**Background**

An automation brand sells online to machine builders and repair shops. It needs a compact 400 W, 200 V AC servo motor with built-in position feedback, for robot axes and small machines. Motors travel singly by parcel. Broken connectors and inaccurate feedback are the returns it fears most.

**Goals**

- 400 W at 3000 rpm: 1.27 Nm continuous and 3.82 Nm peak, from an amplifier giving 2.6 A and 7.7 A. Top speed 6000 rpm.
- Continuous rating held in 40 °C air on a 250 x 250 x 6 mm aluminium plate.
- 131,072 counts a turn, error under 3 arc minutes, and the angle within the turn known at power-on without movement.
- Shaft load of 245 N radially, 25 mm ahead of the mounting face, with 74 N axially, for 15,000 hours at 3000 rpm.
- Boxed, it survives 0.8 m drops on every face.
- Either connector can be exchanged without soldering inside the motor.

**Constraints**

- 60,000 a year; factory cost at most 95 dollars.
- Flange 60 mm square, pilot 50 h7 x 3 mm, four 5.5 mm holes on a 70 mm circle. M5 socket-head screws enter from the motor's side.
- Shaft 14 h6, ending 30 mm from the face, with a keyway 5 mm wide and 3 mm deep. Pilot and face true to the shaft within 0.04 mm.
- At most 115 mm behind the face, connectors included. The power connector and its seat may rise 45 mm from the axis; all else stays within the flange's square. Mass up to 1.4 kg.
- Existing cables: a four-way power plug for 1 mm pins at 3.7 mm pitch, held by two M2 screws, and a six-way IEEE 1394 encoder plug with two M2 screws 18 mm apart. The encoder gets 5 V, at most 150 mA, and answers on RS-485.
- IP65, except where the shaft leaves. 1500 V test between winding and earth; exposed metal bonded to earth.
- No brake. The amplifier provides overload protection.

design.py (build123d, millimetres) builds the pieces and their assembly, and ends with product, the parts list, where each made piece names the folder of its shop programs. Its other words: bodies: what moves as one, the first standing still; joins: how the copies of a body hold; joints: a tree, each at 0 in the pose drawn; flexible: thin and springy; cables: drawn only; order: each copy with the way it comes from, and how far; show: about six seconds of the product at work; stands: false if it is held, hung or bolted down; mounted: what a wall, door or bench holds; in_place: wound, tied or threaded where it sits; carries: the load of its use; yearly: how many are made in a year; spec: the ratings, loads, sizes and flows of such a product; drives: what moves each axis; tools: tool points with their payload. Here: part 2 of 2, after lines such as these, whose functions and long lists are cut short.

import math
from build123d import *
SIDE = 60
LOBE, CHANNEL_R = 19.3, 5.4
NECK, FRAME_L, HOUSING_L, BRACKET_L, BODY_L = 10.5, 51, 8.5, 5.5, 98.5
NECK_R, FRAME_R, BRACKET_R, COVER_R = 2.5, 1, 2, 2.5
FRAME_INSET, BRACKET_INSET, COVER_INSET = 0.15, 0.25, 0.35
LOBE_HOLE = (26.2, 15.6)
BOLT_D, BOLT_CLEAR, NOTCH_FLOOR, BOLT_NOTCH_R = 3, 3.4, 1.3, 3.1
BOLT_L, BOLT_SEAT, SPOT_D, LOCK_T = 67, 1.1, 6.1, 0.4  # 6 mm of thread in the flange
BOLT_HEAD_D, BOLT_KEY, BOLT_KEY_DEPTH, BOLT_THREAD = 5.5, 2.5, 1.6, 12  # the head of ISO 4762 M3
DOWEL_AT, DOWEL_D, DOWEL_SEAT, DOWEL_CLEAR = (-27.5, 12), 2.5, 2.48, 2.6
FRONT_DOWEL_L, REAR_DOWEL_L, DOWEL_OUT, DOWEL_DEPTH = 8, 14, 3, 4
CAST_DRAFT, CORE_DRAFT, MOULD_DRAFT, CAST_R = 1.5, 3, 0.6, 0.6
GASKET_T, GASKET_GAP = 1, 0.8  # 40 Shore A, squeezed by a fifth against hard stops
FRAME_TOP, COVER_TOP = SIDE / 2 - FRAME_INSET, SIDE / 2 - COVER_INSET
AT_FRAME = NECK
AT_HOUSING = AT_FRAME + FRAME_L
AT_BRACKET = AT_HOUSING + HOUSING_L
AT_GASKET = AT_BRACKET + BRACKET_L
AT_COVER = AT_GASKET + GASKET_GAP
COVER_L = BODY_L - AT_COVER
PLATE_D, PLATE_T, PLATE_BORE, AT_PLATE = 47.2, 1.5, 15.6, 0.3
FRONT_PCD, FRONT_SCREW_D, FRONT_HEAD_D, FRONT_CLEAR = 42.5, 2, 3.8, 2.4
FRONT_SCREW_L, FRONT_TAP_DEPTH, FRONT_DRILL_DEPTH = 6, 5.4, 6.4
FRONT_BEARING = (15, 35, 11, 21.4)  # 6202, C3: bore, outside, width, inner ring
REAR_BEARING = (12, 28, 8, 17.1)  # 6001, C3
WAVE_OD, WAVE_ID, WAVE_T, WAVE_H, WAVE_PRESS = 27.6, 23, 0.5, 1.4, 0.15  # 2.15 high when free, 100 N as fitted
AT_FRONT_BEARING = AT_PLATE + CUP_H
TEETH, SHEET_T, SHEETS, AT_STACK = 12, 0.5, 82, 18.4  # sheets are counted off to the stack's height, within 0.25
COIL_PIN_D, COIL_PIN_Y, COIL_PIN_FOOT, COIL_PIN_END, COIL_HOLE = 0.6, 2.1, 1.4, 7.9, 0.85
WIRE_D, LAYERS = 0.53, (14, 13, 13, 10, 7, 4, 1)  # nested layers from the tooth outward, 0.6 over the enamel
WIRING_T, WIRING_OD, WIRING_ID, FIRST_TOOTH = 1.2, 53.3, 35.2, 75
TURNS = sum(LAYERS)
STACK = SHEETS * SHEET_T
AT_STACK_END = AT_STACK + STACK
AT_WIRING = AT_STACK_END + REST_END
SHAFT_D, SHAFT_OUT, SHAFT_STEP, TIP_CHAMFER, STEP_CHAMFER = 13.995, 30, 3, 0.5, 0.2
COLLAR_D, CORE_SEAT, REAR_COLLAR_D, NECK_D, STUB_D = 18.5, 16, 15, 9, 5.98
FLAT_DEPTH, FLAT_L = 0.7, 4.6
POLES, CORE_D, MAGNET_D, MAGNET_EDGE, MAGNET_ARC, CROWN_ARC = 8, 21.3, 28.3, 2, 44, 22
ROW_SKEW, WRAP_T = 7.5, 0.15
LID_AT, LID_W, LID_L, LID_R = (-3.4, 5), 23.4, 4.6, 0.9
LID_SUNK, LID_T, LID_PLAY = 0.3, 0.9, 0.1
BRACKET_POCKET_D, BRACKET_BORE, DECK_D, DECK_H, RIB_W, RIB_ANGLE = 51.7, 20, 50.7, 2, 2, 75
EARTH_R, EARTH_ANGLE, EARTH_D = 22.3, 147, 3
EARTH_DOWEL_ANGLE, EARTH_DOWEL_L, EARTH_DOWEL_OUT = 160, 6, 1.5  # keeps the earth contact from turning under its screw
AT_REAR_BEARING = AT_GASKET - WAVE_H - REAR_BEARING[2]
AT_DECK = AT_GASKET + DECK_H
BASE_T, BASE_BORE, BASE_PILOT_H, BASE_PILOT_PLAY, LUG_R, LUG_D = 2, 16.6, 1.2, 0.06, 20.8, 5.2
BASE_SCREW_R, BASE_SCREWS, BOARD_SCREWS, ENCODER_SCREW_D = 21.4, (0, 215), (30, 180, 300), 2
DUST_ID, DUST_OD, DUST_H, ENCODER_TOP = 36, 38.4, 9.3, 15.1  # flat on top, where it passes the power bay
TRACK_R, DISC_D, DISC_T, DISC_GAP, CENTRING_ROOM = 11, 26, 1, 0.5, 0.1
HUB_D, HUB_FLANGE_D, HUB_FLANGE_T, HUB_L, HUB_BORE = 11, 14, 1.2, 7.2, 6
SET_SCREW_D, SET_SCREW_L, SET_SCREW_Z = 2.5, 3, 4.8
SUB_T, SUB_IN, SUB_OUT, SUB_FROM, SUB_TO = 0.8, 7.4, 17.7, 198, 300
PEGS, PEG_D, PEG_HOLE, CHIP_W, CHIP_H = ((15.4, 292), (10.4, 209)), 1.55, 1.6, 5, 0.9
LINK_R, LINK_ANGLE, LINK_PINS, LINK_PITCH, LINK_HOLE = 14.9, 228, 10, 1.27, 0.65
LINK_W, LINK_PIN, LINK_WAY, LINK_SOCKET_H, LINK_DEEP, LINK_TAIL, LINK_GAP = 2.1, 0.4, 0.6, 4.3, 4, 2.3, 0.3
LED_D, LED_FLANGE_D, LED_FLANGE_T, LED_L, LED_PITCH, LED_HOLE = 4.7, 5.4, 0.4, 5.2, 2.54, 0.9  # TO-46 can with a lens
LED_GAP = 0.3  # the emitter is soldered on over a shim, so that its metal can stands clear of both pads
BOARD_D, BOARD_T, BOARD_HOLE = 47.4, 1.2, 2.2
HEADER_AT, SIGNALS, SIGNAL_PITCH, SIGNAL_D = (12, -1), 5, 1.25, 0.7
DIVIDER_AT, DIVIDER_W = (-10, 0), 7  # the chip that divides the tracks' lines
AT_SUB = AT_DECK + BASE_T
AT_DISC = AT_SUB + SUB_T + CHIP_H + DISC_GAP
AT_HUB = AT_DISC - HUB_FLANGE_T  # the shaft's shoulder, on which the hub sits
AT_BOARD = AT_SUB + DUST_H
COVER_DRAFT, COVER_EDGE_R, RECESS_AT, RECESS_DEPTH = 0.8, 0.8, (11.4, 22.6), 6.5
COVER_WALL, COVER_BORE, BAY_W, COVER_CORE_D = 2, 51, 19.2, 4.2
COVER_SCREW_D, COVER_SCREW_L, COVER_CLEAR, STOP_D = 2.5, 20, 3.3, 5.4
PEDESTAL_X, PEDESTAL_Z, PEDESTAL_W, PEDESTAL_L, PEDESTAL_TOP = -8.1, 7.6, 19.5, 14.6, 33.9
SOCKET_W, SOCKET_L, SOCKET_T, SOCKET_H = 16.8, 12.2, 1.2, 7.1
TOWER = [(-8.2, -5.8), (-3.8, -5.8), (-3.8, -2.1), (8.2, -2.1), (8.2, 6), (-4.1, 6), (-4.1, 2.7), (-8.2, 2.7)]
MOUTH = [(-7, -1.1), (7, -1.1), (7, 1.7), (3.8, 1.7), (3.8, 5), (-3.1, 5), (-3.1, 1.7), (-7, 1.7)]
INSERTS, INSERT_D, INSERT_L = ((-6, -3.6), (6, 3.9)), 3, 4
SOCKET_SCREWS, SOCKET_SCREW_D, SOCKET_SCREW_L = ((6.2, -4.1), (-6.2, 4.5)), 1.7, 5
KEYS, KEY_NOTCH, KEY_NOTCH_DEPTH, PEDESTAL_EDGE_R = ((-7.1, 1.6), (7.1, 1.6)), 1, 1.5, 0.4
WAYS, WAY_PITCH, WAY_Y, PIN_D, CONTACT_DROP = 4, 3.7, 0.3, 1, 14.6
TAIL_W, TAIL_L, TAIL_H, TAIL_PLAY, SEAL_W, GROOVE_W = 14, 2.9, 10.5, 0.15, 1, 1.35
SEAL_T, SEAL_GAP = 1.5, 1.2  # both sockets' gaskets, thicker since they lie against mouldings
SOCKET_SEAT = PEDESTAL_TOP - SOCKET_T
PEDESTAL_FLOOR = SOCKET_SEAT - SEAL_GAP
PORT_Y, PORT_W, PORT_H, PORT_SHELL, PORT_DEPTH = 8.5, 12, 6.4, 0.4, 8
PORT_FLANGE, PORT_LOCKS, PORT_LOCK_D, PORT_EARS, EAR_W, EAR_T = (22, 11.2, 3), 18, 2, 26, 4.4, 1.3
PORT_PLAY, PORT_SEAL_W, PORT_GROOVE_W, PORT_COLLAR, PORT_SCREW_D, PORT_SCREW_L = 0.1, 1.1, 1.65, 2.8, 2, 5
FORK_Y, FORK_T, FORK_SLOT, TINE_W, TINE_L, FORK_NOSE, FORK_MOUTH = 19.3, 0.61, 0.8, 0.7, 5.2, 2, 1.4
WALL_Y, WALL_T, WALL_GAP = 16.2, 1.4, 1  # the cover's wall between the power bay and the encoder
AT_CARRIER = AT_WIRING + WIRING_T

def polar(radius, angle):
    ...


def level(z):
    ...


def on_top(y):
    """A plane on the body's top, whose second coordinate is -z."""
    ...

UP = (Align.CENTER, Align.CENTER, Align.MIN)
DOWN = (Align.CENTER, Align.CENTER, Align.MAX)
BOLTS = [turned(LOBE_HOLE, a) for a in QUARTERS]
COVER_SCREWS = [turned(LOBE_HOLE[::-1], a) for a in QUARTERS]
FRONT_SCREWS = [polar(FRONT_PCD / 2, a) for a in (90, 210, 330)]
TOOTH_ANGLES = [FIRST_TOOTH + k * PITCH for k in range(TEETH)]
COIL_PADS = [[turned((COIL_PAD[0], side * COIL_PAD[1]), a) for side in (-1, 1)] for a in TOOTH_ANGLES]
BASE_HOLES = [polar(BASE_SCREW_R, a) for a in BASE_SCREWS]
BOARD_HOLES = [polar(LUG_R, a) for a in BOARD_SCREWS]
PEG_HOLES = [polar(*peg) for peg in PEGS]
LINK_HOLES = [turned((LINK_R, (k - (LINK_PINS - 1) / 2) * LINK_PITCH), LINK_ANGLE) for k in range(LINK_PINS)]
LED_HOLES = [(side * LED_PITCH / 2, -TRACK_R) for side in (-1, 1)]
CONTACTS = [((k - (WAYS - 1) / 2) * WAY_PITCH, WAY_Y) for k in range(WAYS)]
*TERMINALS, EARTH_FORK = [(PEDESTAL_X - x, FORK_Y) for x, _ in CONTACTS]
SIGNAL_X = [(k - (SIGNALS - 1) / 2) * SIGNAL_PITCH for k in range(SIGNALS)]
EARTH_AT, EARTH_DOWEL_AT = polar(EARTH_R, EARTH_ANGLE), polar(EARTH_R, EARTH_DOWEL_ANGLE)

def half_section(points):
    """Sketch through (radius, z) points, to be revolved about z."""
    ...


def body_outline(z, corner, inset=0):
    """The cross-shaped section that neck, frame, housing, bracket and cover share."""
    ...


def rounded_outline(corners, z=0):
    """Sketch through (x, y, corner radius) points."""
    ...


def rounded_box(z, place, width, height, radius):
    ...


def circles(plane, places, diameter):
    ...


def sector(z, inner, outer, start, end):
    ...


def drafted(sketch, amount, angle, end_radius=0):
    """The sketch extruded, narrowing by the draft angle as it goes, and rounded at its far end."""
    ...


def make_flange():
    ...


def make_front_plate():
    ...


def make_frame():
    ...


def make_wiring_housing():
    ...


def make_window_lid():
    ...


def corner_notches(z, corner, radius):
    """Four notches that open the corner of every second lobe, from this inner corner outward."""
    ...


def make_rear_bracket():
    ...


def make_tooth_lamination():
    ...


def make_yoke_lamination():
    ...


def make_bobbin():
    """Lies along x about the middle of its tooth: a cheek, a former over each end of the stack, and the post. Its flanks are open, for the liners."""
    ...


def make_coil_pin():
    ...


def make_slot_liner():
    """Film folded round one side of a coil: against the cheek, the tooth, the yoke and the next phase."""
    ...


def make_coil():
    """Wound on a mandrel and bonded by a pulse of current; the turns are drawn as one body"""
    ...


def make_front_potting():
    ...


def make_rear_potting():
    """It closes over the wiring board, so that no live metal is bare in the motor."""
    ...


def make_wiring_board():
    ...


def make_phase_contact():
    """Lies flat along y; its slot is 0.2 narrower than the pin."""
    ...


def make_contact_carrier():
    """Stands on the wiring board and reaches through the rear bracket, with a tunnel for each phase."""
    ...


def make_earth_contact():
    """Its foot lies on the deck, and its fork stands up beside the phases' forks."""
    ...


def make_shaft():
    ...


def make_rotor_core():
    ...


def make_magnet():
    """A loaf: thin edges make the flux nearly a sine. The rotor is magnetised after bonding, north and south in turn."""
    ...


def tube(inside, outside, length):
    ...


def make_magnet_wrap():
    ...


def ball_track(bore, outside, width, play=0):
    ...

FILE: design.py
def make_inner_ring(bore, outside, width, shoulder):
    with BuildPart() as inner:
        add(tube(bore, shoulder, width))
        chamfer(inner.edges().filter_by(GeomType.CIRCLE).sort_by(SortBy.RADIUS)[:2], 0.3)
        add(ball_track(bore, outside, width, 0.02), mode=Mode.SUBTRACT)
    return inner.part


def make_outer_ring(bore, outside, width, shoulder):
    """With both shields; the balls are drawn as one ring"""
    gap, shield, rim = shoulder / 2 + 0.1, outside / 2 - (outside - bore) / 6, outside / 2
    with BuildPart() as outer:
        revolve(half_section([(gap, 0.3), (shield, 0.3), (shield, 0), (rim - 0.3, 0), (rim, 0.3), (rim, width - 0.3), (rim - 0.3, width),
                              (shield, width), (shield, width - 0.3), (gap, width - 0.3)]), Axis.Z)
        add(ball_track(bore, outside, width))
    return outer.part


def make_wave_washer():
    """Drawn a little into the bearing and the bracket, on which it presses."""
    wave = (WAVE_H - WAVE_T) / 2 + WAVE_PRESS
    rims = [Edge.make_spline([(*polar(d / 2, a), wave + polar(wave, 3 * a)[0]) for a in range(0, 360, 10)], periodic=True) for d in (WAVE_ID, WAVE_OD)]
    with BuildPart() as washer:
        extrude(Face.make_surface_from_curves(*rims), amount=WAVE_T, dir=(0, 0, 1))
    return washer.part


# ---------------------------------------------------------------- encoder

def flat_topped(z, diameter, top):
    with BuildSketch(level(z)) as sketch:
        Circle(diameter / 2)
        with Locations((0, top)):
            Rectangle(diameter, diameter, align=(Align.CENTER, Align.MIN), mode=Mode.SUBTRACT)
        fillet([v for v in sketch.vertices() if abs(v.Y - top) < 0.01], 2)
    return sketch.sketch


def lugged_disc(z, lugs):
    with BuildSketch(level(z)) as sketch:
        add(flat_topped(0, DUST_OD, ENCODER_TOP))
        with Locations(*lugs):
            Circle(LUG_D / 2)
        fillet([v for v in sketch.vertices() if abs(math.hypot(v.X, v.Y) - DUST_OD / 2) < 0.01 and any(abs(math.dist((v.X, v.Y), p) - LUG_D / 2) < 0.01 for p in lugs)], 1)
    return sketch.sketch


def make_encoder_housing():
    with BuildPart() as housing:
        add(drafted(lugged_disc(0, BASE_HOLES + BOARD_HOLES), BASE_T, 1))
        add(drafted(circles(level(0), [(0, 0)], BRACKET_BORE - BASE_PILOT_PLAY), -BASE_PILOT_H, 1))
        chamfer(housing.edges().group_by(Axis.Z)[0], 0.3)
        for start, end in ((SUB_TO + 3 - 360, 40), (140, SUB_FROM - 3)):  # they centre the dust ring
            add(drafted(sector(BASE_T, DUST_ID / 2 - 1.4, DUST_ID / 2 - 0.15, start, end), 1, 8))
        add(drafted(circles(level(BASE_T), PEG_HOLES, PEG_D), SUB_T + 0.4, 1))
        add(drafted(circles(level(-BASE_PILOT_H), [(0, 0)], BASE_BORE + 0.1), BASE_PILOT_H + BASE_T, 1), mode=Mode.SUBTRACT)
        add(drafted(circles(level(0), BASE_HOLES + BOARD_HOLES, ENCODER_SCREW_D + 0.4), BASE_T, 1), mode=Mode.SUBTRACT)
        with BuildSketch(level(BASE_T)):  # room for the link's solder joints
            with PolarLocations(LINK_R, 1, LINK_ANGLE):
                SlotOverall(LINK_PINS * LINK_PITCH + 0.6, 1.6, rotation=90)
        extrude(amount=-0.8, taper=2, mode=Mode.SUBTRACT)
    return housing.part


HOLDER_D, HOLDER_H = 7.6, DUST_H - (AT_DISC + DISC_T + 0.7 - AT_SUB)


def make_dust_ring():
    """Closes the room round the disc, carries the board, and holds the emitter over the track."""
    with BuildPart() as wall:
        add(drafted(lugged_disc(DUST_H, BOARD_HOLES), -DUST_H, MOULD_DRAFT))
        add(drafted(flat_topped(0, DUST_ID, ENCODER_TOP - (DUST_OD - DUST_ID) / 2), DUST_H, MOULD_DRAFT), mode=Mode.SUBTRACT)
        chamfer(wall.faces().sort_by(Axis.Z)[0].inner_wires().edges(), 0.3)
        with BuildSketch(level(DUST_H)):
            with Locations((0, -(TRACK_R + DUST_ID / 2 + 0.4) / 2)):
                Rectangle(HOLDER_D - 1, DUST_ID / 2 + 0.4 - TRACK_R)
        extrude(amount=-1.6, taper=MOULD_DRAFT)
        add(drafted(circles(level(DUST_H), [(0, -TRACK_R)], HOLDER_D), -HOLDER_H, MOULD_DRAFT))
        add(drafted(circles(level(DUST_H), [(0, -TRACK_R)], LED_D + 0.3), -HOLDER_H, MOULD_DRAFT), mode=Mode.SUBTRACT)
        add(drafted(circles(level(DUST_H), [(0, -TRACK_R)], LED_FLANGE_D + 0.4), -LED_GAP - LED_FLANGE_T - 0.3, 2), mode=Mode.SUBTRACT)
        add(drafted(circles(level(DUST_H), BOARD_HOLES, ENCODER_SCREW_D + 0.4), -DUST_H, MOULD_DRAFT), mode=Mode.SUBTRACT)
    return wall.part


HUB_OUTSIDE = [(HUB_D / 2 - 0.3, HUB_L), (HUB_D / 2, HUB_L - 0.3), (HUB_D / 2, HUB_FLANGE_T), (HUB_FLANGE_D / 2, HUB_FLANGE_T), (HUB_FLANGE_D / 2, 0)]


def make_disc_hub():
    with BuildPart() as hub:
        revolve(half_section([(HUB_BORE / 2 + 0.3, 0), (HUB_BORE / 2, 0.3), (HUB_BORE / 2, HUB_L), *HUB_OUTSIDE]), Axis.Z)
        extrude(circles(Plane.YZ, [(0, SET_SCREW_Z)], SET_SCREW_D), amount=HUB_D, mode=Mode.SUBTRACT)
    return hub.part


def make_code_disc():
    """The play on the hub is the room in which its tracks are centred."""
    return tube(HUB_D + CENTRING_ROOM, DISC_D, DISC_T)


def detector_outline():
    with BuildSketch() as sketch:
        add(sector(0, SUB_IN, SUB_OUT, SUB_FROM, SUB_TO))
        fillet(sketch.vertices(), 1)
    return sketch.sketch


def make_detector_board():
    with BuildPart() as board:
        extrude(detector_outline(), amount=SUB_T, dir=(0, 0, 1))
        extrude(circles(level(0), PEG_HOLES, PEG_HOLE), amount=SUB_T, mode=Mode.SUBTRACT)
        extrude(circles(level(0), LINK_HOLES, LINK_HOLE), amount=SUB_T, mode=Mode.SUBTRACT)
    return board.part


def make_encoder_board():
    with BuildPart() as board:
        extrude(flat_topped(0, BOARD_D, ENCODER_TOP), amount=BOARD_T)
        for places, diameter in ((BOARD_HOLES, BOARD_HOLE), (LINK_HOLES, LINK_HOLE), (LED_HOLES, LED_HOLE)):
            extrude(circles(level(0), places, diameter), amount=BOARD_T, mode=Mode.SUBTRACT)
    return board.part


def make_photodetector():
    with BuildPart() as chip:
        Box(CHIP_W, CHIP_W, CHIP_H, align=UP)
    return chip.part


def make_dividing_chip():
    with BuildPart() as chip:
        Box(DIVIDER_W, DIVIDER_W, CHIP_H, align=UP)
    return chip.part


LINK_SPAN = DUST_H - SUB_T - LINK_SOCKET_H - LINK_GAP


def make_board_link():
    """A stacking header, whose pins stand 3 mm into the socket under the encoder board."""
    with BuildPart() as link:
        with GridLocations(1, LINK_PITCH, 1, LINK_PINS):
            with Locations((0, 0, LINK_SPAN + LINK_GAP + 3)):
                Box(LINK_PIN, LINK_PIN, LINK_SPAN + LINK_GAP + 3 + SUB_T + 0.5, align=DOWN)
        with Locations((0, 0, 0), (0, 0, LINK_SPAN - 1)):
            Box(LINK_W, LINK_PINS * LINK_PITCH, 1, align=UP)
    return link.part


LINK_WAYS = [(0, (k - (LINK_PINS - 1) / 2) * LINK_PITCH) for k in range(LINK_PINS)]


def make_link_contacts():
    """The socket's tails; its springs aren't drawn"""
    with BuildPart() as contacts:
        with Locations(*LINK_WAYS):
            Box(0.25, LINK_PIN, LINK_TAIL, align=DOWN)
    return contacts.part


def make_link_socket():
    with BuildPart() as strip:
        Box(LINK_W, LINK_PINS * LINK_PITCH, LINK_SOCKET_H, align=UP)
        for side, depth, taper in ((LINK_WAY, LINK_DEEP, 0), (1.5 * LINK_WAY, 0.3 * LINK_WAY, 45)):  # the ways, and their lead-ins
            with BuildSketch(level(LINK_SOCKET_H)):
                with Locations(*LINK_WAYS):
                    Rectangle(side, side)
            extrude(amount=-depth, taper=taper, mode=Mode.SUBTRACT)
    return strip.part


def make_emitter():
    """Its flange lies under z = 0, and its lens points down."""
    with BuildPart() as led:
        Cylinder(LED_D / 2, LED_L, align=DOWN)
        fillet(led.edges().sort_by(Axis.Z)[0], LED_D / 3)
        Cylinder(LED_FLANGE_D / 2, LED_FLANGE_T, align=DOWN)
        with GridLocations(LED_PITCH, 1, 2, 1):
            Box(0.5, 0.5, BOARD_T + 0.8, align=UP)
    return led.part


HEADER, PLUG = (9.5, 4.05, 4.25), (7.5, 5.7, 2.6)  # JST GH, five ways
PLUG_Z, PLUG_END = 1.6, PLUG[1] - HEADER[1] / 2 + 0.8


def make_signal_plug():
    with BuildPart() as plug:
        with Locations((0, PLUG_END - PLUG[1] / 2, PLUG_Z)):
            Box(*PLUG)
            with Locations((-PLUG[0] / 2 - 0.2, 0, -0.8), (PLUG[0] / 2 + 0.2, 0, -0.8)):  # keys
                Box(0.4, PLUG[1], 1)
            Box(3, PLUG[1], 4.15 - PLUG[2] / 2, align=UP)  # latch
    return plug.part


def make_signal_header():
    with BuildPart() as header:
        Box(*HEADER, align=UP)
        add(make_signal_plug(), mode=Mode.SUBTRACT)
    return header.part


# ---------------------------------------------------------------- cover

def pedestal_places(points):
    """The socket's (x, y) as places on the cover's top."""
    return [(PEDESTAL_X - x, -PEDESTAL_Z - y) for x, y in points]


def pedestal_outline(y, width, length, radius):
    with BuildSketch(on_top(y)) as sketch:
        with Locations(*pedestal_places([(0, 0)])):
            RectangleRounded(width, length, radius)
    return sketch.sketch


def cover_room():
    """Round for the bracket's spigot, with a bay behind each flat that keeps the wall even."""
    with BuildSketch() as mouth:
        Circle(COVER_BORE / 2)
        Rectangle(BAY_W, 2 * (COVER_TOP - COVER_WALL))
        Rectangle(2 * (COVER_TOP - COVER_WALL), BAY_W)
        fillet(mouth.vertices(), 1.3)
    return drafted(mouth.sketch, COVER_L - COVER_WALL, COVER_DRAFT, 0.8)


def round_tail(plane, place, margin):
    """The outline of the power socket's tail, this much larger all round."""
    with BuildSketch(plane) as sketch:
        with Locations(place):
            SlotOverall(TAIL_W + 2 * margin, TAIL_L + 2 * margin)
    return sketch.sketch


def round_port(z, place, margin):
    """The outline of the encoder socket's shell, this much larger all round."""
    return rounded_box(z, place, PORT_W + 2 * margin, PORT_H + 2 * margin, 0.6 + margin)


TAIL_AT = pedestal_places([(0, WAY_Y)])[0]


def pedestal_window():
    return drafted(round_tail(on_top(PEDESTAL_FLOOR), TAIL_AT, TAIL_PLAY), -12, MOULD_DRAFT)


PORT_HOLES = [(side * PORT_EARS / 2, PORT_Y) for side in (-1, 1)]
CORED_LOBES = [p for p in BOLTS if p[1] < LOBE]
SOCKET_LOBE, SOCKET_LOBE_CORES = (-15.2, 25.8), (4.6, 11)  # under the pedestal, cored from both ends
ROOF, WALL_FOOT = COVER_L - COVER_WALL, AT_DECK + WALL_GAP - AT_COVER
SOCKET_BITE, PORT_BITE = SOCKET_SCREW_L - SOCKET_T + 0.5, PORT_SCREW_L - EAR_T + 0.5


def make_cover():
    shoulder = COVER_L - RECESS_DEPTH
    with BuildPart() as cover:
        add(drafted(body_outline(0, COVER_R, COVER_INSET), COVER_L, COVER_DRAFT))
        add(drafted(corner_notches(shoulder, RECESS_AT, 3.2), RECESS_DEPTH, -COVER_DRAFT), mode=Mode.SUBTRACT)
        fillet(cover.edges().group_by(Axis.Z)[-1], COVER_EDGE_R)
        add(drafted(pedestal_outline(COVER_TOP - 1.2, PEDESTAL_W, PEDESTAL_L, 1.8), PEDESTAL_TOP - COVER_TOP + 1.2, MOULD_DRAFT, PEDESTAL_EDGE_R))
        add(drafted(pedestal_outline(PEDESTAL_TOP, SOCKET_W + 0.4, SOCKET_L + 0.4, 0.8), -SOCKET_T, 1), mode=Mode.SUBTRACT)
        add(drafted(round_tail(on_top(SOCKET_SEAT), TAIL_AT, TAIL_PLAY + GROOVE_W), -SEAL_GAP, 1), mode=Mode.SUBTRACT)  # gasket's groove
        add(cover_room(), mode=Mode.SUBTRACT)
        add(pedestal_window(), mode=Mode.SUBTRACT)
        add(drafted(circles(on_top(SOCKET_SEAT), pedestal_places(SOCKET_SCREWS), 0.8 * SOCKET_SCREW_D), -SOCKET_BITE, MOULD_DRAFT), mode=Mode.SUBTRACT)
        add(drafted(circles(level(0), COVER_SCREWS, STOP_D), -GASKET_GAP, 1))  # the screws clamp on these stops, and not on the gasket
        add(drafted(circles(level(-GASKET_GAP), COVER_SCREWS, COVER_CLEAR), shoulder + GASKET_GAP, MOULD_DRAFT), mode=Mode.SUBTRACT)
        add(drafted(circles(level(0), [SOCKET_LOBE], COVER_CORE_D - 0.6), SOCKET_LOBE_CORES[0], COVER_DRAFT), mode=Mode.SUBTRACT)
        add(drafted(circles(level(COVER_L), [SOCKET_LOBE], COVER_CORE_D), -SOCKET_LOBE_CORES[1], COVER_DRAFT), mode=Mode.SUBTRACT)
        add(drafted(circles(level(0), CORED_LOBES, COVER_CORE_D), ROOF, COVER_DRAFT), mode=Mode.SUBTRACT)
        add(drafted(rounded_box(ROOF, (0, WALL_Y), 2 * math.sqrt((COVER_BORE / 2 + 1.5) ** 2 - WALL_Y ** 2), WALL_T, 0.3), WALL_FOOT - ROOF, 0.55))
        add(drafted(circles(level(ROOF), PORT_HOLES, EAR_W), COVER_WALL - PORT_BITE - 1.2, 1))  # the encoder socket's seat
        add(drafted(round_port(ROOF, (0, PORT_Y), PORT_COLLAR), -1, 1))
        add(drafted(circles(level(COVER_L), PORT_HOLES, 0.85 * PORT_SCREW_D), -PORT_BITE, MOULD_DRAFT), mode=Mode.SUBTRACT)
        add(drafted(round_port(COVER_L, (0, PORT_Y), PORT_PLAY + PORT_GROOVE_W), -SEAL_GAP, 1), mode=Mode.SUBTRACT)
        add(drafted(round_port(COVER_L, (0, PORT_Y), PORT_PLAY + 0.05), -COVER_WALL - 1, 1), mode=Mode.SUBTRACT)
    return cover.part


GASKET_INSET, GASKET_BORE, STOP_ROOM = COVER_INSET + 0.3, DECK_D + 0.2, STOP_D / 2 + 0.2


def cover_gasket_outline():
    with BuildSketch() as sketch:
        add(body_outline(0, COVER_R, GASKET_INSET))
        add(corner_notches(0, [c - STOP_ROOM for c in LOBE_HOLE[::-1]], STOP_ROOM), mode=Mode.SUBTRACT)
    return sketch.sketch


def make_cover_gasket():
    with BuildPart() as gasket:
        extrude(cover_gasket_outline(), amount=GASKET_T)
        extrude(circles(level(0), [(0, 0)], GASKET_BORE), amount=GASKET_T, mode=Mode.SUBTRACT)
    return gasket.part


def make_socket_gasket():
    with BuildPart() as gasket:
        extrude(round_tail(level(0), (0, 0), TAIL_PLAY + SEAL_W), amount=SEAL_T)
        extrude(round_tail(level(0), (0, 0), TAIL_PLAY), amount=SEAL_T, mode=Mode.SUBTRACT)
    return gasket.part


def make_encoder_socket_gasket():
    with BuildPart() as gasket:
        extrude(round_port(0, (0, 0), PORT_PLAY + PORT_SEAL_W), amount=SEAL_T)
        extrude(round_port(0, (0, 0), PORT_PLAY), amount=SEAL_T, mode=Mode.SUBTRACT)
    return gasket.part


def make_power_contact():
    """A pin at both ends; the socket's resin keys into its waist."""
    pin, waist = PIN_D / 2, PIN_D / 2 - 0.1
    with BuildPart() as contact:
        revolve(half_section([(0, SOCKET_H - 1), (0.2, SOCKET_H - 1), (pin, SOCKET_H - 1.5), (pin, 0), (waist, -0.3), (waist, -1.2), (pin, -1.5),
                              (pin, 0.3 - CONTACT_DROP), (0.3, -CONTACT_DROP), (0, -CONTACT_DROP)]), Axis.Z)
    return contact.part


def make_power_socket():
    """Stands on z = 0; its uneven mouth keys the plug."""
    with BuildPart() as socket:
        with BuildSketch():
            RectangleRounded(SOCKET_W, SOCKET_L, 0.8)
        extrude(amount=SOCKET_T, taper=1)
        add(drafted(rounded_outline([(*p, 0.5) for p in TOWER], SOCKET_T), SOCKET_H - SOCKET_T, MOULD_DRAFT))
        with BuildSketch(level(SOCKET_T)):  # the plug's latch ridge
            with Locations((0.4, -SOCKET_L / 2 + 1)):
                Rectangle(6, 0.9)
        extrude(amount=1, taper=2)
        add(drafted(round_tail(level(0), (0, WAY_Y), 0), -TAIL_H, MOULD_DRAFT))
        add(drafted(rounded_outline([(*p, 0.4) for p in MOUTH], SOCKET_H), SOCKET_T - SOCKET_H, MOULD_DRAFT), mode=Mode.SUBTRACT)
        for place in KEYS:
            add(drafted(rounded_box(SOCKET_H, place, KEY_NOTCH, KEY_NOTCH, 0.2), -KEY_NOTCH_DEPTH, 1), mode=Mode.SUBTRACT)
        extrude(circles(level(SOCKET_H), INSERTS, INSERT_D), amount=-INSERT_L, mode=Mode.SUBTRACT)
        with Locations(*CONTACTS):
            add(make_power_contact(), mode=Mode.SUBTRACT)
        extrude(circles(level(0), SOCKET_SCREWS, SOCKET_SCREW_D + 0.2), amount=SOCKET_T, mode=Mode.SUBTRACT)
    return socket.part


def make_socket_insert():
    """Hangs under z = 0; its knurl isn't drawn"""
    return tube(2, INSERT_D, -INSERT_L)


PORT_BACK, PORT_BLOCK, PORT_TAIL_L = PORT_FLANGE[2] - PORT_DEPTH - PORT_SHELL, 2, 2
PORT_TAIL_Z = PORT_BACK - PORT_BLOCK + 0.6


def make_encoder_socket():
    """Its flange lies on z = 0, outside the cover; its solder tails stay within the shell's outline."""
    width, height, top = PORT_FLANGE
    with BuildPart() as socket:
        extrude(rounded_box(0, (0, 0), width, height, 1.5), amount=top)
        with BuildSketch():
            SlotCenterToCenter(PORT_EARS, EAR_W)
        extrude(amount=EAR_T)
        extrude(round_port(0, (0, 0), 0), amount=PORT_BACK)
        with BuildSketch():
            with GridLocations(PORT_EARS, 1, 2, 1):
                Circle(PORT_SCREW_D / 2 + 0.1)
            with GridLocations(PORT_LOCKS, 1, 2, 1):
                Circle(PORT_LOCK_D / 2)
        extrude(amount=top, mode=Mode.SUBTRACT)
        with BuildSketch(level(top)) as mouth:
            Rectangle(PORT_W - 2 * PORT_SHELL, PORT_H - 2 * PORT_SHELL)
            chamfer(mouth.vertices().group_by(Axis.X)[-1], 1.2)
            Rectangle(6.4, 1.2, mode=Mode.SUBTRACT)
        extrude(amount=-PORT_DEPTH, mode=Mode.SUBTRACT)
        with Locations((0, PORT_H / 4, PORT_BACK)):
            Box(PORT_W - 3, PORT_H / 2 - 1, PORT_BLOCK, align=DOWN)
        with Locations(*[(x, 0.5 - PORT_TAIL_L / 2, PORT_TAIL_Z) for x in SIGNAL_X]):
            Box(0.6, PORT_TAIL_L, 0.3)
    return socket.part


# ---------------------------------------------------------------- fasteners

def shank(diameter, length):
    with BuildPart() as screw:
        Cylinder(diameter / 2, length, align=DOWN)
        chamfer(screw.edges().sort_by(Axis.Z)[0], 0.12 * diameter)
    return screw.part


def cross_recess(z, span):
    with BuildPart() as recess:
        for angle in (0, 90):
            with BuildSketch(Plane.XZ.rotated((0, 0, angle))):
                Polygon((-span / 2, z), (-span / 6, z - span / 2), (span / 6, z - span / 2), (span / 2, z), align=None)
            extrude(amount=span / 9, both=True)
    return recess.part


def make_pan_screw(diameter, length, head_d, head_h, point=0):
    with BuildPart() as screw:
        Cylinder(head_d / 2, head_h, align=UP)
        fillet(screw.edges().sort_by(Axis.Z)[-1], head_h / 2)
        if point:
            revolve(half_section([(0, 0), (0, -length), (0.1 * diameter, -length), (diameter / 2, point - length), (diameter / 2, 0)]), Axis.Z)
        else:
            add(shank(diameter, length))
        add(cross_recess(head_h, 0.55 * head_d), mode=Mode.SUBTRACT)
    return screw.part


HEAD_LAND = 0.3


def make_front_screw():
    """Countersunk: its cone begins at z = 0."""
    with BuildPart() as screw:
        revolve(half_section([(0, HEAD_LAND), (0, -FRONT_HEAD_D / 2), (FRONT_HEAD_D / 2, 0), (FRONT_HEAD_D / 2, HEAD_LAND)]), Axis.Z)
        add(shank(FRONT_SCREW_D, FRONT_SCREW_L - HEAD_LAND))
        add(cross_recess(HEAD_LAND, 2.3), mode=Mode.SUBTRACT)
    return screw.part

def make_through_bolt():
    """Headed to its own length, since M3 x 65 is too short and M3 x 70 would end only 1.5 mm short of the mounting face."""
    with BuildPart() as bolt:
        Cylinder(BOLT_HEAD_D / 2, BOLT_D, align=UP)
        chamfer(bolt.edges().sort_by(Axis.Z)[-1], 0.25)
        add(shank(BOLT_D, BOLT_L))
        with BuildSketch(level(BOLT_D)):
            RegularPolygon(BOLT_KEY / 2, 6, major_radius=False)
        extrude(amount=-BOLT_KEY_DEPTH, mode=Mode.SUBTRACT)
    return bolt.part


def make_set_screw():
    with BuildPart() as screw:
        add(shank(SET_SCREW_D, SET_SCREW_L))
        with BuildSketch():
            RegularPolygon(0.65, 6, major_radius=False)
        extrude(amount=-1.2, mode=Mode.SUBTRACT)
    return screw.part


def make_dowel(diameter, length):
    with BuildPart() as dowel:
        Cylinder(diameter / 2, length, align=UP)
        chamfer(dowel.edges().filter_by(GeomType.CIRCLE), 0.2)
    return dowel.part


def make_lock_washer():
    """Captive on its screw, and pressed flat; its teeth aren't drawn"""
    return tube(EARTH_D + 0.2, 2 * EARTH_D, LOCK_T)


# ---------------------------------------------------------------- assembly

MOTOR = Location(Plane(origin=(0, 0, SIDE / 2), x_dir=(-1, 0, 0), z_dir=(0, 1, 0)))
SOCKET = Location((-PEDESTAL_X, AT_COVER + PEDESTAL_Z, SIDE / 2 + SOCKET_SEAT))
FLIP = Rot(180, 0, 0)


def at(station, place=(0, 0), angle=0):
    return MOTOR * Location((*place, station), (0, 0, angle))


def spot(x, y, station):
    """A point of the motor in the product's frame."""
    return [-x, station, SIDE / 2 + y]


def heading(x, y, z):
    return [-x, z, y]


if __name__ == "__main__":
    tooth_sheet, yoke_sheet, bobbin, coil, magnet = make_tooth_lamination(), make_yoke_lamination(), make_bobbin(), make_coil(), make_magnet()
    front_screw, bolt, contact, insert = make_front_screw(), make_through_bolt(), make_power_contact(), make_socket_insert()
    base_screw, board_screw = make_pan_screw(ENCODER_SCREW_D, 6, 4, 1.6), make_pan_screw(ENCODER_SCREW_D, 16, 4, 1.6)
    cover_screw, earth_screw = make_pan_screw(COVER_SCREW_D, COVER_SCREW_L, 5, 2.1), make_pan_screw(EARTH_D, 5, 5.6, 2.4)
    socket_screw, port_screw = make_pan_screw(SOCKET_SCREW_D, SOCKET_SCREW_L, 3.2, 1.4, 1.4), make_pan_screw(PORT_SCREW_D, PORT_SCREW_L, 3.8, 1.65, 1.6)
    liner, coil_pin, fork, lock_washer = make_slot_liner(), make_coil_pin(), make_phase_contact(), make_lock_washer()
    squeeze, seal_drop = (GASKET_T - GASKET_GAP) / 2, (SEAL_T + SEAL_GAP) / 2
    assembly = Compound(children=[
        at(0) * make_flange(),  # Flange-1
        at(AT_PLATE) * make_front_plate(),  # Front plate-1
        *[at(AT_PLATE - PLATE_T, p) * FLIP * front_screw for p in FRONT_SCREWS],  # Front screw
        at(AT_FRONT_BEARING) * make_outer_ring(*FRONT_BEARING),  # Front bearing outer ring-1
        at(AT_FRONT_BEARING) * make_inner_ring(*FRONT_BEARING),  # Front bearing inner ring-1
        at(AT_FRAME + DOWEL_OUT - FRONT_DOWEL_L, DOWEL_AT) * make_dowel(DOWEL_D, FRONT_DOWEL_L),  # Front dowel-1
        at(AT_FRAME) * make_frame(),  # Frame-1
        *[at(AT_STACK + k * SHEET_T, angle=FIRST_TOOTH) * tooth_sheet for k in range(SHEETS)],  # Tooth lamination
        *[at(AT_STACK + k * SHEET_T, angle=FIRST_TOOTH) * yoke_sheet for k in range(SHEETS)],  # Yoke lamination
        *[at(AT_STACK + STACK / 2, angle=a) * bobbin for a in TOOTH_ANGLES],  # Bobbin
        *[at(AT_STACK_END + COIL_PIN_FOOT, p) * coil_pin for pair in COIL_PADS for p in pair],  # Coil pin
        *[at(AT_STACK + STACK / 2, angle=a) * Rot(side, 0, 0) * liner for a in TOOTH_ANGLES for side in (0, 180)],  # Slot liner
        *[at(AT_STACK + STACK / 2, angle=a) * coil for a in TOOTH_ANGLES],  # Coil
        at(AT_STACK) * FLIP * make_front_potting(),  # Front potting-1
        at(AT_STACK_END) * make_rear_potting(),  # Rear potting-1
        at(AT_WIRING) * make_wiring_board(),  # Wiring board-1
        at(AT_CARRIER, TERMINALS[1]) * make_contact_carrier(),  # Contact carrier-1
        *[at(AT_CARRIER, (x, y + FORK_T / 2)) * Rot(90, 0, 0) * fork for x, y in TERMINALS],  # Phase contact
        at(0) * make_shaft(),  # Shaft-1
        at(AT_STACK) * make_rotor_core(),  # Rotor core-1
        *[at(AT_STACK + row * STACK / 2 + 0.05, angle=row * ROW_SKEW + k * 360 / POLES) * magnet for row in (0, 1) for k in range(POLES)],  # Magnet
        at(AT_STACK) * make_magnet_wrap(),  # Magnet wrap-1
        at(AT_HOUSING) * make_wiring_housing(),  # Wiring housing-1
        Location(spot(LID_AT[0], FRAME_TOP - LID_SUNK - LID_T, AT_HOUSING + LID_AT[1])) * make_window_lid(),  # Window lid-1
        at(AT_HOUSING - DOWEL_OUT, DOWEL_AT) * make_dowel(DOWEL_D, REAR_DOWEL_L),  # Rear dowel-1
        at(AT_REAR_BEARING) * make_outer_ring(*REAR_BEARING),  # Rear bearing outer ring-1
        at(AT_REAR_BEARING) * make_inner_ring(*REAR_BEARING),  # Rear bearing inner ring-1
        at(AT_GASKET - WAVE_H - WAVE_PRESS) * make_wave_washer(),  # Wave washer-1
        at(AT_BRACKET) * make_rear_bracket(),  # Rear bracket-1
        *[at(AT_BRACKET + BOLT_SEAT + LOCK_T, p) * bolt for p in BOLTS],  # Through bolt
        *[place * lock_washer for place in (at(AT_DECK + FORK_T, EARTH_AT), *[at(AT_BRACKET + BOLT_SEAT, p) for p in BOLTS])],  # Earth washer
        at(AT_DECK + EARTH_DOWEL_OUT - EARTH_DOWEL_L, EARTH_DOWEL_AT) * make_dowel(DOWEL_D, EARTH_DOWEL_L),  # Earth dowel-1
        at(AT_DECK) * make_earth_contact(),  # Earth contact-1
        at(AT_DECK + FORK_T + LOCK_T, EARTH_AT) * earth_screw,  # Earth screw-1
        at(AT_DECK) * make_encoder_housing(),  # Encoder housing-1
        *[at(AT_SUB, p) * base_screw for p in BASE_HOLES],  # Housing screw
        at(AT_SUB) * make_detector_board(),  # Detector board-1
        at(AT_SUB + SUB_T, (0, -TRACK_R)) * make_photodetector(),  # Photodetector-1
        at(AT_SUB + SUB_T, polar(LINK_R, LINK_ANGLE), LINK_ANGLE) * make_board_link(),  # Board link-1
        at(AT_HUB) * make_disc_hub(),  # Disc hub-1
        at(AT_HUB + SET_SCREW_Z, (STUB_D / 2 - FLAT_DEPTH + SET_SCREW_L, 0)) * Rot(0, 90, 0) * make_set_screw(),  # Set screw-1
        at(AT_DISC) * make_code_disc(),  # Code disc-1
        at(AT_SUB) * make_dust_ring(),  # Dust ring-1
        at(AT_BOARD - LED_GAP, (0, -TRACK_R)) * make_emitter(),  # Emitter-1
        at(AT_BOARD) * make_encoder_board(),  # Encoder board-1
        at(AT_BOARD, polar(LINK_R, LINK_ANGLE), LINK_ANGLE) * FLIP * make_link_socket(),  # Link socket-1
        at(AT_BOARD, polar(LINK_R, LINK_ANGLE), LINK_ANGLE) * FLIP * make_link_contacts(),  # Link contacts-1
        *[at(AT_BOARD + BOARD_T, p) * board_screw for p in BOARD_HOLES],  # Board screw
        at(AT_BOARD + BOARD_T, DIVIDER_AT) * make_dividing_chip(),  # Dividing chip-1
        at(AT_BOARD + BOARD_T, HEADER_AT, 180) * make_signal_header(),  # Signal header-1
        at(AT_BOARD + BOARD_T, HEADER_AT, 180) * make_signal_plug(),  # Signal plug-1
        at(AT_GASKET - squeeze) * make_cover_gasket(),  # Cover gasket-1
        at(AT_COVER) * make_cover(),  # Cover-1
        *[at(BODY_L - RECESS_DEPTH, p) * cover_screw for p in COVER_SCREWS],  # Cover screw
        SOCKET * Pos(0, WAY_Y, -seal_drop) * make_socket_gasket(),  # Socket gasket-1
        SOCKET * make_power_socket(),  # Power socket-1
        *[SOCKET * Pos(*p) * contact for p in CONTACTS],  # Power contact
        *[SOCKET * Pos(*p, SOCKET_H) * insert for p in INSERTS],  # Socket insert
        *[SOCKET * Pos(*p, SOCKET_T) * socket_screw for p in SOCKET_SCREWS],  # Socket screw
        at(BODY_L - seal_drop, (0, PORT_Y)) * make_encoder_socket_gasket(),  # Encoder socket gasket-1
        at(BODY_L, (0, PORT_Y)) * make_encoder_socket(),  # Encoder socket-1
        *[at(BODY_L + EAR_T, p) * port_screw for p in PORT_HOLES],  # Encoder socket screw
    ])


def copies(name, count):
    return [f"{name}-{k + 1}" for k in range(count)]


def put(*names, way=(0, 1, 0), travel=40):
    return {"put": list(names), "from": list(way), "travel": travel}


def stacked(name):
    first, *rest = copies(name, SHEETS)
    return [{"put": [first]}, *[put(sheet, travel=5) for sheet in rest]]


def lead(diameter, colour, *points):
    return {"d": diameter, "finish": f"{colour} plastic", "through": [["stator", spot(*p), heading(*way)] for p, way in points]}


def service_loop(x):
    """A loop under the cover's end, so that the plug goes in while the cover is held off"""
    tail, high, plug = BODY_L + PORT_TAIL_Z, BODY_L - COVER_WALL - 2.5, AT_BOARD + BOARD_T + PLUG_Z
    middle, turn = HEADER_AT[0] / 2, HEADER_AT[1] - PLUG_END - 4
    return [((x, PORT_Y + 0.5 - PORT_TAIL_L, tail), (0, -1, 0)), ((x, PORT_Y - PORT_H / 2 - PORT_COLLAR, tail + 0.6), (0, -1, 0)), ((x, turn, high), (0, -1, 0)),
            ((middle, turn - middle + x, high - 0.8), (1, 0, 0)), ((2 * middle - x, turn, plug + 0.6), (0, 1, -0.2)),
            ((2 * middle - x, HEADER_AT[1] - PLUG_END, plug), (0, 1, 0))]


def pole(k):
    """The steps that make one wound pole, counted from 0. The pins are moulded in, and not pushed in"""
    pins, liners = ([f"{name}-{2 * k + n}" for n in (1, 2)] for name in ("Coil pin", "Slot liner"))
    return [{"put": [f"Bobbin-{k + 1}"]}, put(*pins, travel=5),
            *[put(liner, way=heading(*polar(1, TOOTH_ANGLES[k] + side), 0), travel=8) for liner, side in zip(liners, (90, -90))],
            {"put": [f"Coil-{k + 1}"], "in_place": "wound"}]


FRONT, TOP, UNDER = (0, -1, 0), (0, 0, 1), (0, 0, -1)
PAINT = "#1d1f1e paint"
LINK_SOCKET = f"pin header, female 1x{LINK_PINS}, 1.27 mm pitch, 4.3 mm high"
OF_POLE = [(k // 2 + 1, k + 1) for k in range(2 * TEETH)]  # each pole has two pins and two liners

product = {
    "name": "AC servo motor, 400 W, 200 V, 3000 rpm, 17-bit encoder",
    "yearly": 60000,
    "pieces": {
        "Flange": {"folder": "flange", "material": "aluminium A380", "finish": "aluminium"},
        "Front plate": {"folder": "front_plate", "material": "aluminium A380", "finish": "black paint"},
        "Frame": {"folder": "frame", "material": "aluminium 6063-T6", "finish": PAINT},
        "Wiring housing": {"folder": "wiring_housing", "material": "aluminium A380", "finish": PAINT},
        "Window lid": {"folder": "window_lid", "material": "PBT-GF30 V0", "finish": "#050505 plastic"},
        "Rear bracket": {"folder": "rear_bracket", "material": "aluminium A380", "finish": PAINT},
        "Tooth lamination": {"folder": "tooth_lamination", "material": "electrical steel M400-50A", "finish": "steel"},
        "Yoke lamination": {"folder": "yoke_lamination", "material": "electrical steel M400-50A", "finish": "steel"},
        "Bobbin": {"folder": "bobbin", "material": "PBT-GF30 V0", "finish": "#e8e0c8 plastic"},
        "Slot liner": {"folder": "slot_liner", "material": "PET", "finish": "white plastic"},
        "Contact carrier": {"folder": "contact_carrier", "material": "PBT-GF30 V0", "finish": "black plastic"},
        "Phase contact": {"folder": "phase_contact", "material": "phosphor bronze", "finish": "silver", "flexible": True},
        "Earth contact": {"folder": "earth_contact", "material": "phosphor bronze", "finish": "tin", "flexible": True},
        "Wiring board": {"folder": "wiring_board", "material": "FR4", "finish": "green"},
        "Shaft": {"folder": "shaft", "material": "steel C45", "finish": "bright steel"},
        "Rotor core": {"folder": "rotor_core", "material": "free-cutting steel 11SMnPb30", "finish": "steel"},
        "Through bolt": {"folder": "through_bolt", "material": "bolt steel 23MnB4", "finish": "blackened steel"},
        "Encoder housing": {"folder": "encoder_housing", "material": "PPS-GF40", "finish": "#d8c8a0 plastic"},
        "Dust ring": {"folder": "dust_ring", "material": "PBT-GF30", "finish": "black plastic"},
        "Disc hub": {"folder": "disc_hub", "material": "brass C360", "finish": "brass"},
        "Detector board": {"folder": "detector_board", "material": "FR4", "finish": "green"},
        "Encoder board": {"folder": "encoder_board", "material": "FR4", "finish": "green"},
        "Cover": {"folder": "cover", "material": "PBT-GF30 V0", "finish": "#1d1f1e plastic"},
        "Cover gasket": {"folder": "cover_gasket", "material": "rubber NBR", "finish": "black rubber"},
        "Socket gasket": {"folder": "socket_gasket", "material": "rubber NBR", "finish": "black rubber"},
        "Encoder socket gasket": {"folder": "encoder_socket_gasket", "material": "rubber NBR", "finish": "black rubber"},
        "Power socket": {"folder": "power_socket", "material": "PBT-GF30 V0", "finish": "#0c0c0c plastic"},
        "Coil": {"bought": f"self-bonding enamelled copper wire {WIRE_D} mm, 0.6 overall, class F, {TURNS} turns, 0.51 ohm", "material": "copper", "finish": "copper", "grams": 13.2},
        "Coil pin": {"bought": f"tinned terminal pin {COIL_PIN_D} x {COIL_PIN_END - COIL_PIN_FOOT:g}", "material": "brass", "finish": "tin", "grams": 0.015},
        "Front potting": {"bought": "epoxy potting resin, class F", "material": "epoxy resin", "finish": "clear", "grams": 9},
        "Rear potting": {"bought": "epoxy potting resin, class F", "material": "epoxy resin", "finish": "clear", "grams": 13},
        "Magnet": {"bought": "neodymium arc magnet N48SH, 9.5 x 3.5 x 20.4, nickel plated", "material": "NdFeB", "finish": "nickel", "grams": 4.7},
        "Magnet wrap": {"bought": "glass banding tape in epoxy, 0.15 mm", "material": "glass fibre", "finish": "clear", "grams": 1},
        "Front bearing outer ring": {"bought": "BEARING 6202", "grams": 33},
        "Front bearing inner ring": {"bought": "BEARING 6202", "grams": 12},
        "Rear bearing outer ring": {"bought": "BEARING 6001", "grams": 16},
        "Rear bearing inner ring": {"bought": "BEARING 6001", "grams": 6},
        "Wave washer": {"bought": "wave spring washer for bearing 6001, 27.6 x 23 x 0.5, 100 N", "material": "spring steel", "finish": "bright steel", "grams": 0.72, "flexible": True},
        "Code disc": {"bought": "glass code disc 26 x 11.1 x 1, nonius tracks of 512, 511 and 496 lines", "material": "glass", "finish": "clear", "grams": 1.1},
        "Photodetector": {"bought": "phased photodiode array for three nonius tracks, as iC-PN2612, differential sine and cosine, 5 V, QFN-32 5 x 5",
                          "material": "epoxy", "finish": "black plastic", "grams": 0.07},
        "Dividing chip": {"bought": "interpolator for three nonius tracks, as iC-MN, 5 V, QFN-48 7 x 7", "material": "epoxy", "finish": "black plastic", "grams": 0.14},
        "Emitter": {"bought": "infrared LED for encoders, TO-46 with collimating lens, 850 nm, 50 mA", "material": "glass", "finish": "clear", "grams": 0.3},
        "Board link": {"bought": f"stacking pin header 1x{LINK_PINS}, 1.27 mm pitch", "material": "brass", "finish": "gold", "grams": 0.3},
        "Link socket": {"bought": LINK_SOCKET, "material": "PBT", "finish": "black plastic", "grams": 0.105},
        "Link contacts": {"bought": LINK_SOCKET, "material": "phosphor bronze", "finish": "gold", "grams": 0.024},
        "Signal header": {"bought": "JST SM05B-GHS-TB keyed connector, 5 ways, 50 V 1 A", "material": "PA6", "finish": "#f0ead8 plastic", "grams": 0.2},
        "Signal plug": {"bought": "JST GHR-05V-S keyed plug, 5 ways, 50 V 1 A", "material": "PBT", "finish": "white plastic", "grams": 0.1},
        "Encoder socket": {"bought": "IEEE 1394 panel socket, 6 ways, sealed, with M2 screw lock, 30 V 1.5 A", "material": "zinc", "finish": "nickel", "grams": 4.5,
                           "threads": [{"male": False, "d": PORT_LOCK_D, "pitch": 0.4, "from": [x, 0, PORT_FLANGE[2]], "to": [x, 0, 0]} for x in (-PORT_LOCKS / 2, PORT_LOCKS / 2)]},
        "Power contact": {"bought": "double-ended pin contact 1 x 20.7, 250 V 10 A", "material": "brass", "finish": "silver", "grams": 0.14},
        "Socket insert": {"bought": "INSERT M2x4"},
        "Earth washer": {"bought": "serrated lock washer DIN 6798 A, 3.2 x 6 x 0.4", "material": "spring steel", "finish": "zinc steel", "grams": 0.05},
        "Front screw": {"bought": "ISO 7046 countersunk cross-head screw M2 x 6", "material": "steel", "finish": "blackened steel", "grams": 0.17,
                        "threads": [{"male": True, "d": FRONT_SCREW_D, "pitch": 0.4, "from": [0, 0, -1], "to": [0, 0, HEAD_LAND - FRONT_SCREW_L]}]},
        "Cover screw": {"bought": f"ISO7045 M2.5x{COVER_SCREW_L}", "finish": "blackened steel"},
        "Housing screw": {"bought": "ISO7045 M2x6"},
        "Board screw": {"bought": "ISO7045 M2x16"},
        "Earth screw": {"bought": "ISO7045 M3x5"},
        "Set screw": {"bought": "ISO4026 M2.5x3"},
        "Socket screw": {"bought": "TAPPING 1.7x5", "finish": "blackened steel"},
        "Encoder socket screw": {"bought": f"TAPPING {PORT_SCREW_D}x{PORT_SCREW_L}"},
        "Front dowel": {"bought": "ISO2338 2.5x8"},
        "Rear dowel": {"bought": "ISO2338 2.5x14"},
        "Earth dowel": {"bought": f"ISO2338 {DOWEL_D}x{EARTH_DOWEL_L}"},
    },
    "bodies": {
        "stator": ["Flange-1"],
        "rotor": ["Shaft-1", "Rotor core-1", *copies("Magnet", 2 * POLES), "Magnet wrap-1", "Front bearing inner ring-1", "Rear bearing inner ring-1",
                  "Disc hub-1", "Set screw-1", "Code disc-1"],
    },
    # The through bolts, the earth screw and the board screw that bonds the cable's screen go in dry; the other machine screws take thread locker.
    # Flange, frame, housing and bracket meet on turned faces that are masked from paint and stay bare. Sealing compound lies only in the
    #   lead-in chamfers of their spigots, and isn't drawn
    "joins": [
        # The laminations carry a bonding varnish, and each stack is baked under pressure.
        *[[f"{name}-{k}", f"{name}-{k + 1}", "glue"] for name in ("Tooth lamination", "Yoke lamination") for k in range(1, SHEETS)],
        # The potting resin bonds the teeth in the yoke's grooves all along the stack
        *[[f"Tooth lamination-{k}", f"Yoke lamination-{k}", "glue"] for k in (1, SHEETS // 2, SHEETS)],
        # The frame is shrunk on at 160 C with retaining compound, and not pressed on
        *[[sheet, "Frame-1", "press"] for sheet in copies("Yoke lamination", SHEETS)],
        *[[f"Coil-{k}", f"Bobbin-{k}", "tie"] for k in range(1, TEETH + 1)],
        *[[f"Coil-{k}", f"Slot liner-{n}", "glue"] for k, n in OF_POLE],
        *[[f"Bobbin-{k}", f"Coil pin-{n}", "overmould"] for k, n in OF_POLE],
        *[[f"Coil pin-{n}", piece, "solder"] for k, n in OF_POLE for piece in (f"Coil-{k}", "Wiring board-1")],
        *[[fork, piece, how] for fork in copies("Phase contact", 3) for piece, how in (("Contact carrier-1", "press"), ("Wiring board-1", "solder"))],
        *[[bobbin, resin, "glue"] for bobbin in copies("Bobbin", TEETH) for resin in ("Front potting-1", "Rear potting-1")],
        ["Front potting-1", "Yoke lamination-1", "glue"], ["Rear potting-1", f"Yoke lamination-{SHEETS}", "glue"], ["Rear potting-1", "Wiring board-1", "glue"],
        ["Front potting-1", "Frame-1", "glue"], ["Rear potting-1", "Wiring housing-1", "glue"], ["Rear potting-1", "Contact carrier-1", "glue"],
        ["Front bearing outer ring-1", "Flange-1", "press"],
        ["Rotor core-1", "Shaft-1", "press"], ["Front bearing inner ring-1", "Shaft-1", "press"], ["Rear bearing inner ring-1", "Shaft-1", "press"],
        *[[magnet, "Rotor core-1", "glue"] for magnet in copies("Magnet", 2 * POLES)],
        *[[magnet, "Magnet wrap-1", "glue"] for magnet in copies("Magnet", 2 * POLES)],
        ["Front dowel-1", "Flange-1", "press"], ["Rear dowel-1", "Wiring housing-1", "press"],
        ["Window lid-1", "Wiring housing-1", "glue"], ["Earth dowel-1", "Rear bracket-1", "press"],
        ["Code disc-1", "Disc hub-1", "glue"], ["Detector board-1", "Encoder housing-1", "glue"],
        ["Photodetector-1", "Detector board-1", "solder"], ["Board link-1", "Detector board-1", "solder"],
        *[[part, "Encoder board-1", "solder"] for part in ("Link contacts-1", "Emitter-1", "Dividing chip-1", "Signal header-1")],
        # The signal plug has a latch
        ["Signal plug-1", "Signal header-1", "press"],
        *[["Power socket-1", piece, "overmould"] for piece in copies("Power contact", WAYS) + copies("Socket insert", 2)],
    ],
    "joints": [{"name": "shaft", "type": "hinge", "on": "stator", "moves": "rotor", "at": spot(0, 0, 0), "axis": [0, -1, 0]}],
    # With warm magnets, 248 turns a phase give 1.44 N m at 2.6 A, and 3.89 N m at the peak of 7.7 A. A phase has 2.05 ohm, and the rated torque takes 2.4 A.
    # Running at its rating on a 250 x 250 x 6 plate in air of 40 C, it loses about 60 W: the frame reaches 90 C and the class F winding 105 C.
    "drives": [{"joint": "shaft", "by": ["Coil-1", "Magnet-1"], "rated": 1.27, "peak": 3.82, "speed": 36000, "brake": False}],
    "tools": [{"on": "Shaft-1", "at": spot(0, 0, -SHAFT_OUT), "payload_kg": 25}],
    "carries": [{"on": ["Shaft-1"], "newtons": 245}, {"on": ["Shaft-1"], "newtons": 74, "way": [0, 1, 0]}],
    "stands": False,
    "mounted": ["Flange-1"],
    # Power: the amplifier's inverter, 200 V three-phase, 2.6 A rated and 7.7 A peak, enters at power contacts 1 to 3. They stand in the three
    #   phase contacts, which are soldered to the wiring board; that joins four coils a phase in series and makes the star. There are no leads.
    # Earth: contact 4 stands in the earth contact, which has its own screw and serrated washer on the bare deck of the rear bracket. Housing, frame
    #   and flange are bonded by their bare joint faces, and by the four through bolts with serrated washers on bare seats.
    # Encoder: 5 V, 0.15 A from the amplifier enters at the encoder socket; 28 AWG leads take 5 V, 0 V, the RS-485 pair and the shield
    #   to the keyed plug on the encoder board. That feeds the emitter and the dividing chip, and the detector through the board link, with 5 V.
    #   The controller and the driver that must stand between the dividing chip and the RS-485 pair aren't drawn yet.
    #   A board screw bonds the shield to the bracket. The encoder reports its own temperature, and the amplifier trips on it.
    # There is no brake or fan. Fuses, overload trip and emergency stop belong to the amplifier and its cabinet, and cut the three phases.
    "cables": [
        *[lead(SIGNAL_D, colour, *service_loop(x)) for colour, x in zip(("red", "black", "#70b0e0", "white", "grey"), SIGNAL_X)],
    ],
    "order": [
        {"group": "rotor", "steps": [
            {"put": ["Shaft-1"]}, put("Rotor core-1", travel=70),
            *[put(f"Magnet-{row * POLES + k + 1}", way=heading(*polar(1, row * ROW_SKEW + k * 360 / POLES), 0), travel=10) for row in (0, 1) for k in range(POLES)],
            {"put": ["Magnet wrap-1"], "in_place": "wound"},
            put("Front bearing inner ring-1", "Front bearing outer ring-1", way=FRONT, travel=45),
            put("Rear bearing inner ring-1", "Rear bearing outer ring-1", travel=25)]},
        *[{"group": f"pole {k + 1}", "steps": pole(k)} for k in range(TEETH)],
        {"group": "carrier", "steps": [{"put": ["Contact carrier-1"]}, put(*copies("Phase contact", 3), travel=24)]},
        {"group": "wiring", "steps": [{"put": ["Wiring board-1"]}, put("@carrier", travel=5)]},
        {"group": "yoke", "steps": stacked("Yoke lamination")},
        {"group": "wound core", "steps": [
            *stacked("Tooth lamination"),
            *[put(f"@pole {k + 1}", way=heading(*polar(1, a), 0), travel=15) for k, a in enumerate(TOOTH_ANGLES)],
            put("@yoke", way=FRONT, travel=50), put("@wiring", travel=10)]},
        {"group": "housing", "steps": [{"put": ["Wiring housing-1"]}, put("Rear dowel-1", travel=15)]},
        # A jig clocks the contact carrier to the frame's dowel hole. The resin is poured under vacuum through the housing's window, round a mandrel in the bore.
        {"group": "stator", "steps": [
            {"put": ["Frame-1"]}, put("@wound core", travel=50), put("@housing", travel=35),
            {"put": ["Front potting-1"], "in_place": "poured"}, {"put": ["Rear potting-1"], "in_place": "poured"}, put("Window lid-1", way=TOP, travel=5)]},
        {"group": "bracket", "steps": [{"put": ["Rear bracket-1"]}, put("Earth dowel-1", travel=8), put("Wave washer-1", way=FRONT, travel=15)]},
        {"group": "detector", "steps": [{"put": ["Detector board-1"]}, put("Photodetector-1", travel=5), put("Board link-1", travel=5)]},
        {"group": "board", "steps": [{"put": ["Encoder board-1"]}, put("Dividing chip-1", travel=5), put("Signal header-1", travel=5),
                                     put("Link socket-1", "Link contacts-1", way=FRONT, travel=5), put("Emitter-1", way=FRONT, travel=5)]},
        # The socket is moulded round its contacts and inserts, and not slid over them
        {"group": "socket", "steps": [{"put": copies("Power contact", WAYS)}, put("Power socket-1", way=TOP, travel=20), put(*copies("Socket insert", 2), way=TOP, travel=6)]},
        {"group": "cover", "steps": [
            {"put": ["Cover-1"]}, put("Encoder socket gasket-1", travel=5), put("Encoder socket-1", travel=12), put(*copies("Encoder socket screw", 2), travel=10),
            put("Socket gasket-1", way=TOP, travel=5), put("@socket", way=TOP, travel=20), put(*copies("Socket screw", 2), way=TOP, travel=12)]},
        # The rotor goes through the flange from the front, until its bearing is pressed against the lip.
        {"put": ["Flange-1"]}, put("Front dowel-1", travel=10), put("@rotor", way=FRONT, travel=95),
        # The front screws are tightened in turn to 0.09 N m: the plate bears on the outer ring alone.
        put("Front plate-1", way=FRONT), put(*copies("Front screw", 3), way=FRONT, travel=20),
        put("@stator", travel=80), put("@bracket", travel=25), put(*copies("Earth washer", 5)[1:], travel=10), put(*copies("Through bolt", 4), travel=75),
        put("Earth contact-1", travel=15), put("Earth washer-1", travel=10), put("Earth screw-1", travel=10),
        put("Encoder housing-1", travel=15), put(*copies("Housing screw", 2), travel=10), put("@detector", travel=12),
        # The hub is locked on its shoulder first. The disc is then laid on wet adhesive, and while the shaft turns under a camera its tracks are
        #   nudged to within 0.003 of the bearings' axis, which is one minute of arc; UV light cures it there.
        put("Disc hub-1", travel=12), put("Set screw-1", way=(-1, 0, 0), travel=30), put("Code disc-1", travel=10),
        put("Dust ring-1", travel=15), put("@board", travel=10), put(*copies("Board screw", 3), travel=20),
        # The gasket goes on before the plug, whose leads pass through it. As the cover goes on, the power socket's pins slide into the four forks.
        put("Cover gasket-1", travel=25), put("Signal plug-1", way=UNDER, travel=8), put("@cover", travel=25), put(*copies("Cover screw", 4), travel=25),
    ],
    "show": [{"move": {"shaft": -90}, "seconds": 0.7}, {"move": {"shaft": -180}, "seconds": 0.7}, {"move": {"shaft": -270}, "seconds": 0.7},
             {"move": {"shaft": 0}, "seconds": 1.2}, {"move": {"shaft": 1440}, "seconds": 3, "steady": True}],
    "spec": {"size": [SIDE, BODY_L + SHAFT_OUT + PORT_FLANGE[2], None], "grams": 1200, "volts": 200, "watts": 400,
             "mates": [["Flange-1", "PCD 70"]],
             "loads": [{"on": "Shaft-1", "newtons": 245, "way": [0, 0, -1], "at": spot(0, 0, -25)}, {"joint": "shaft", "newton_metres": 3.82}]},
}
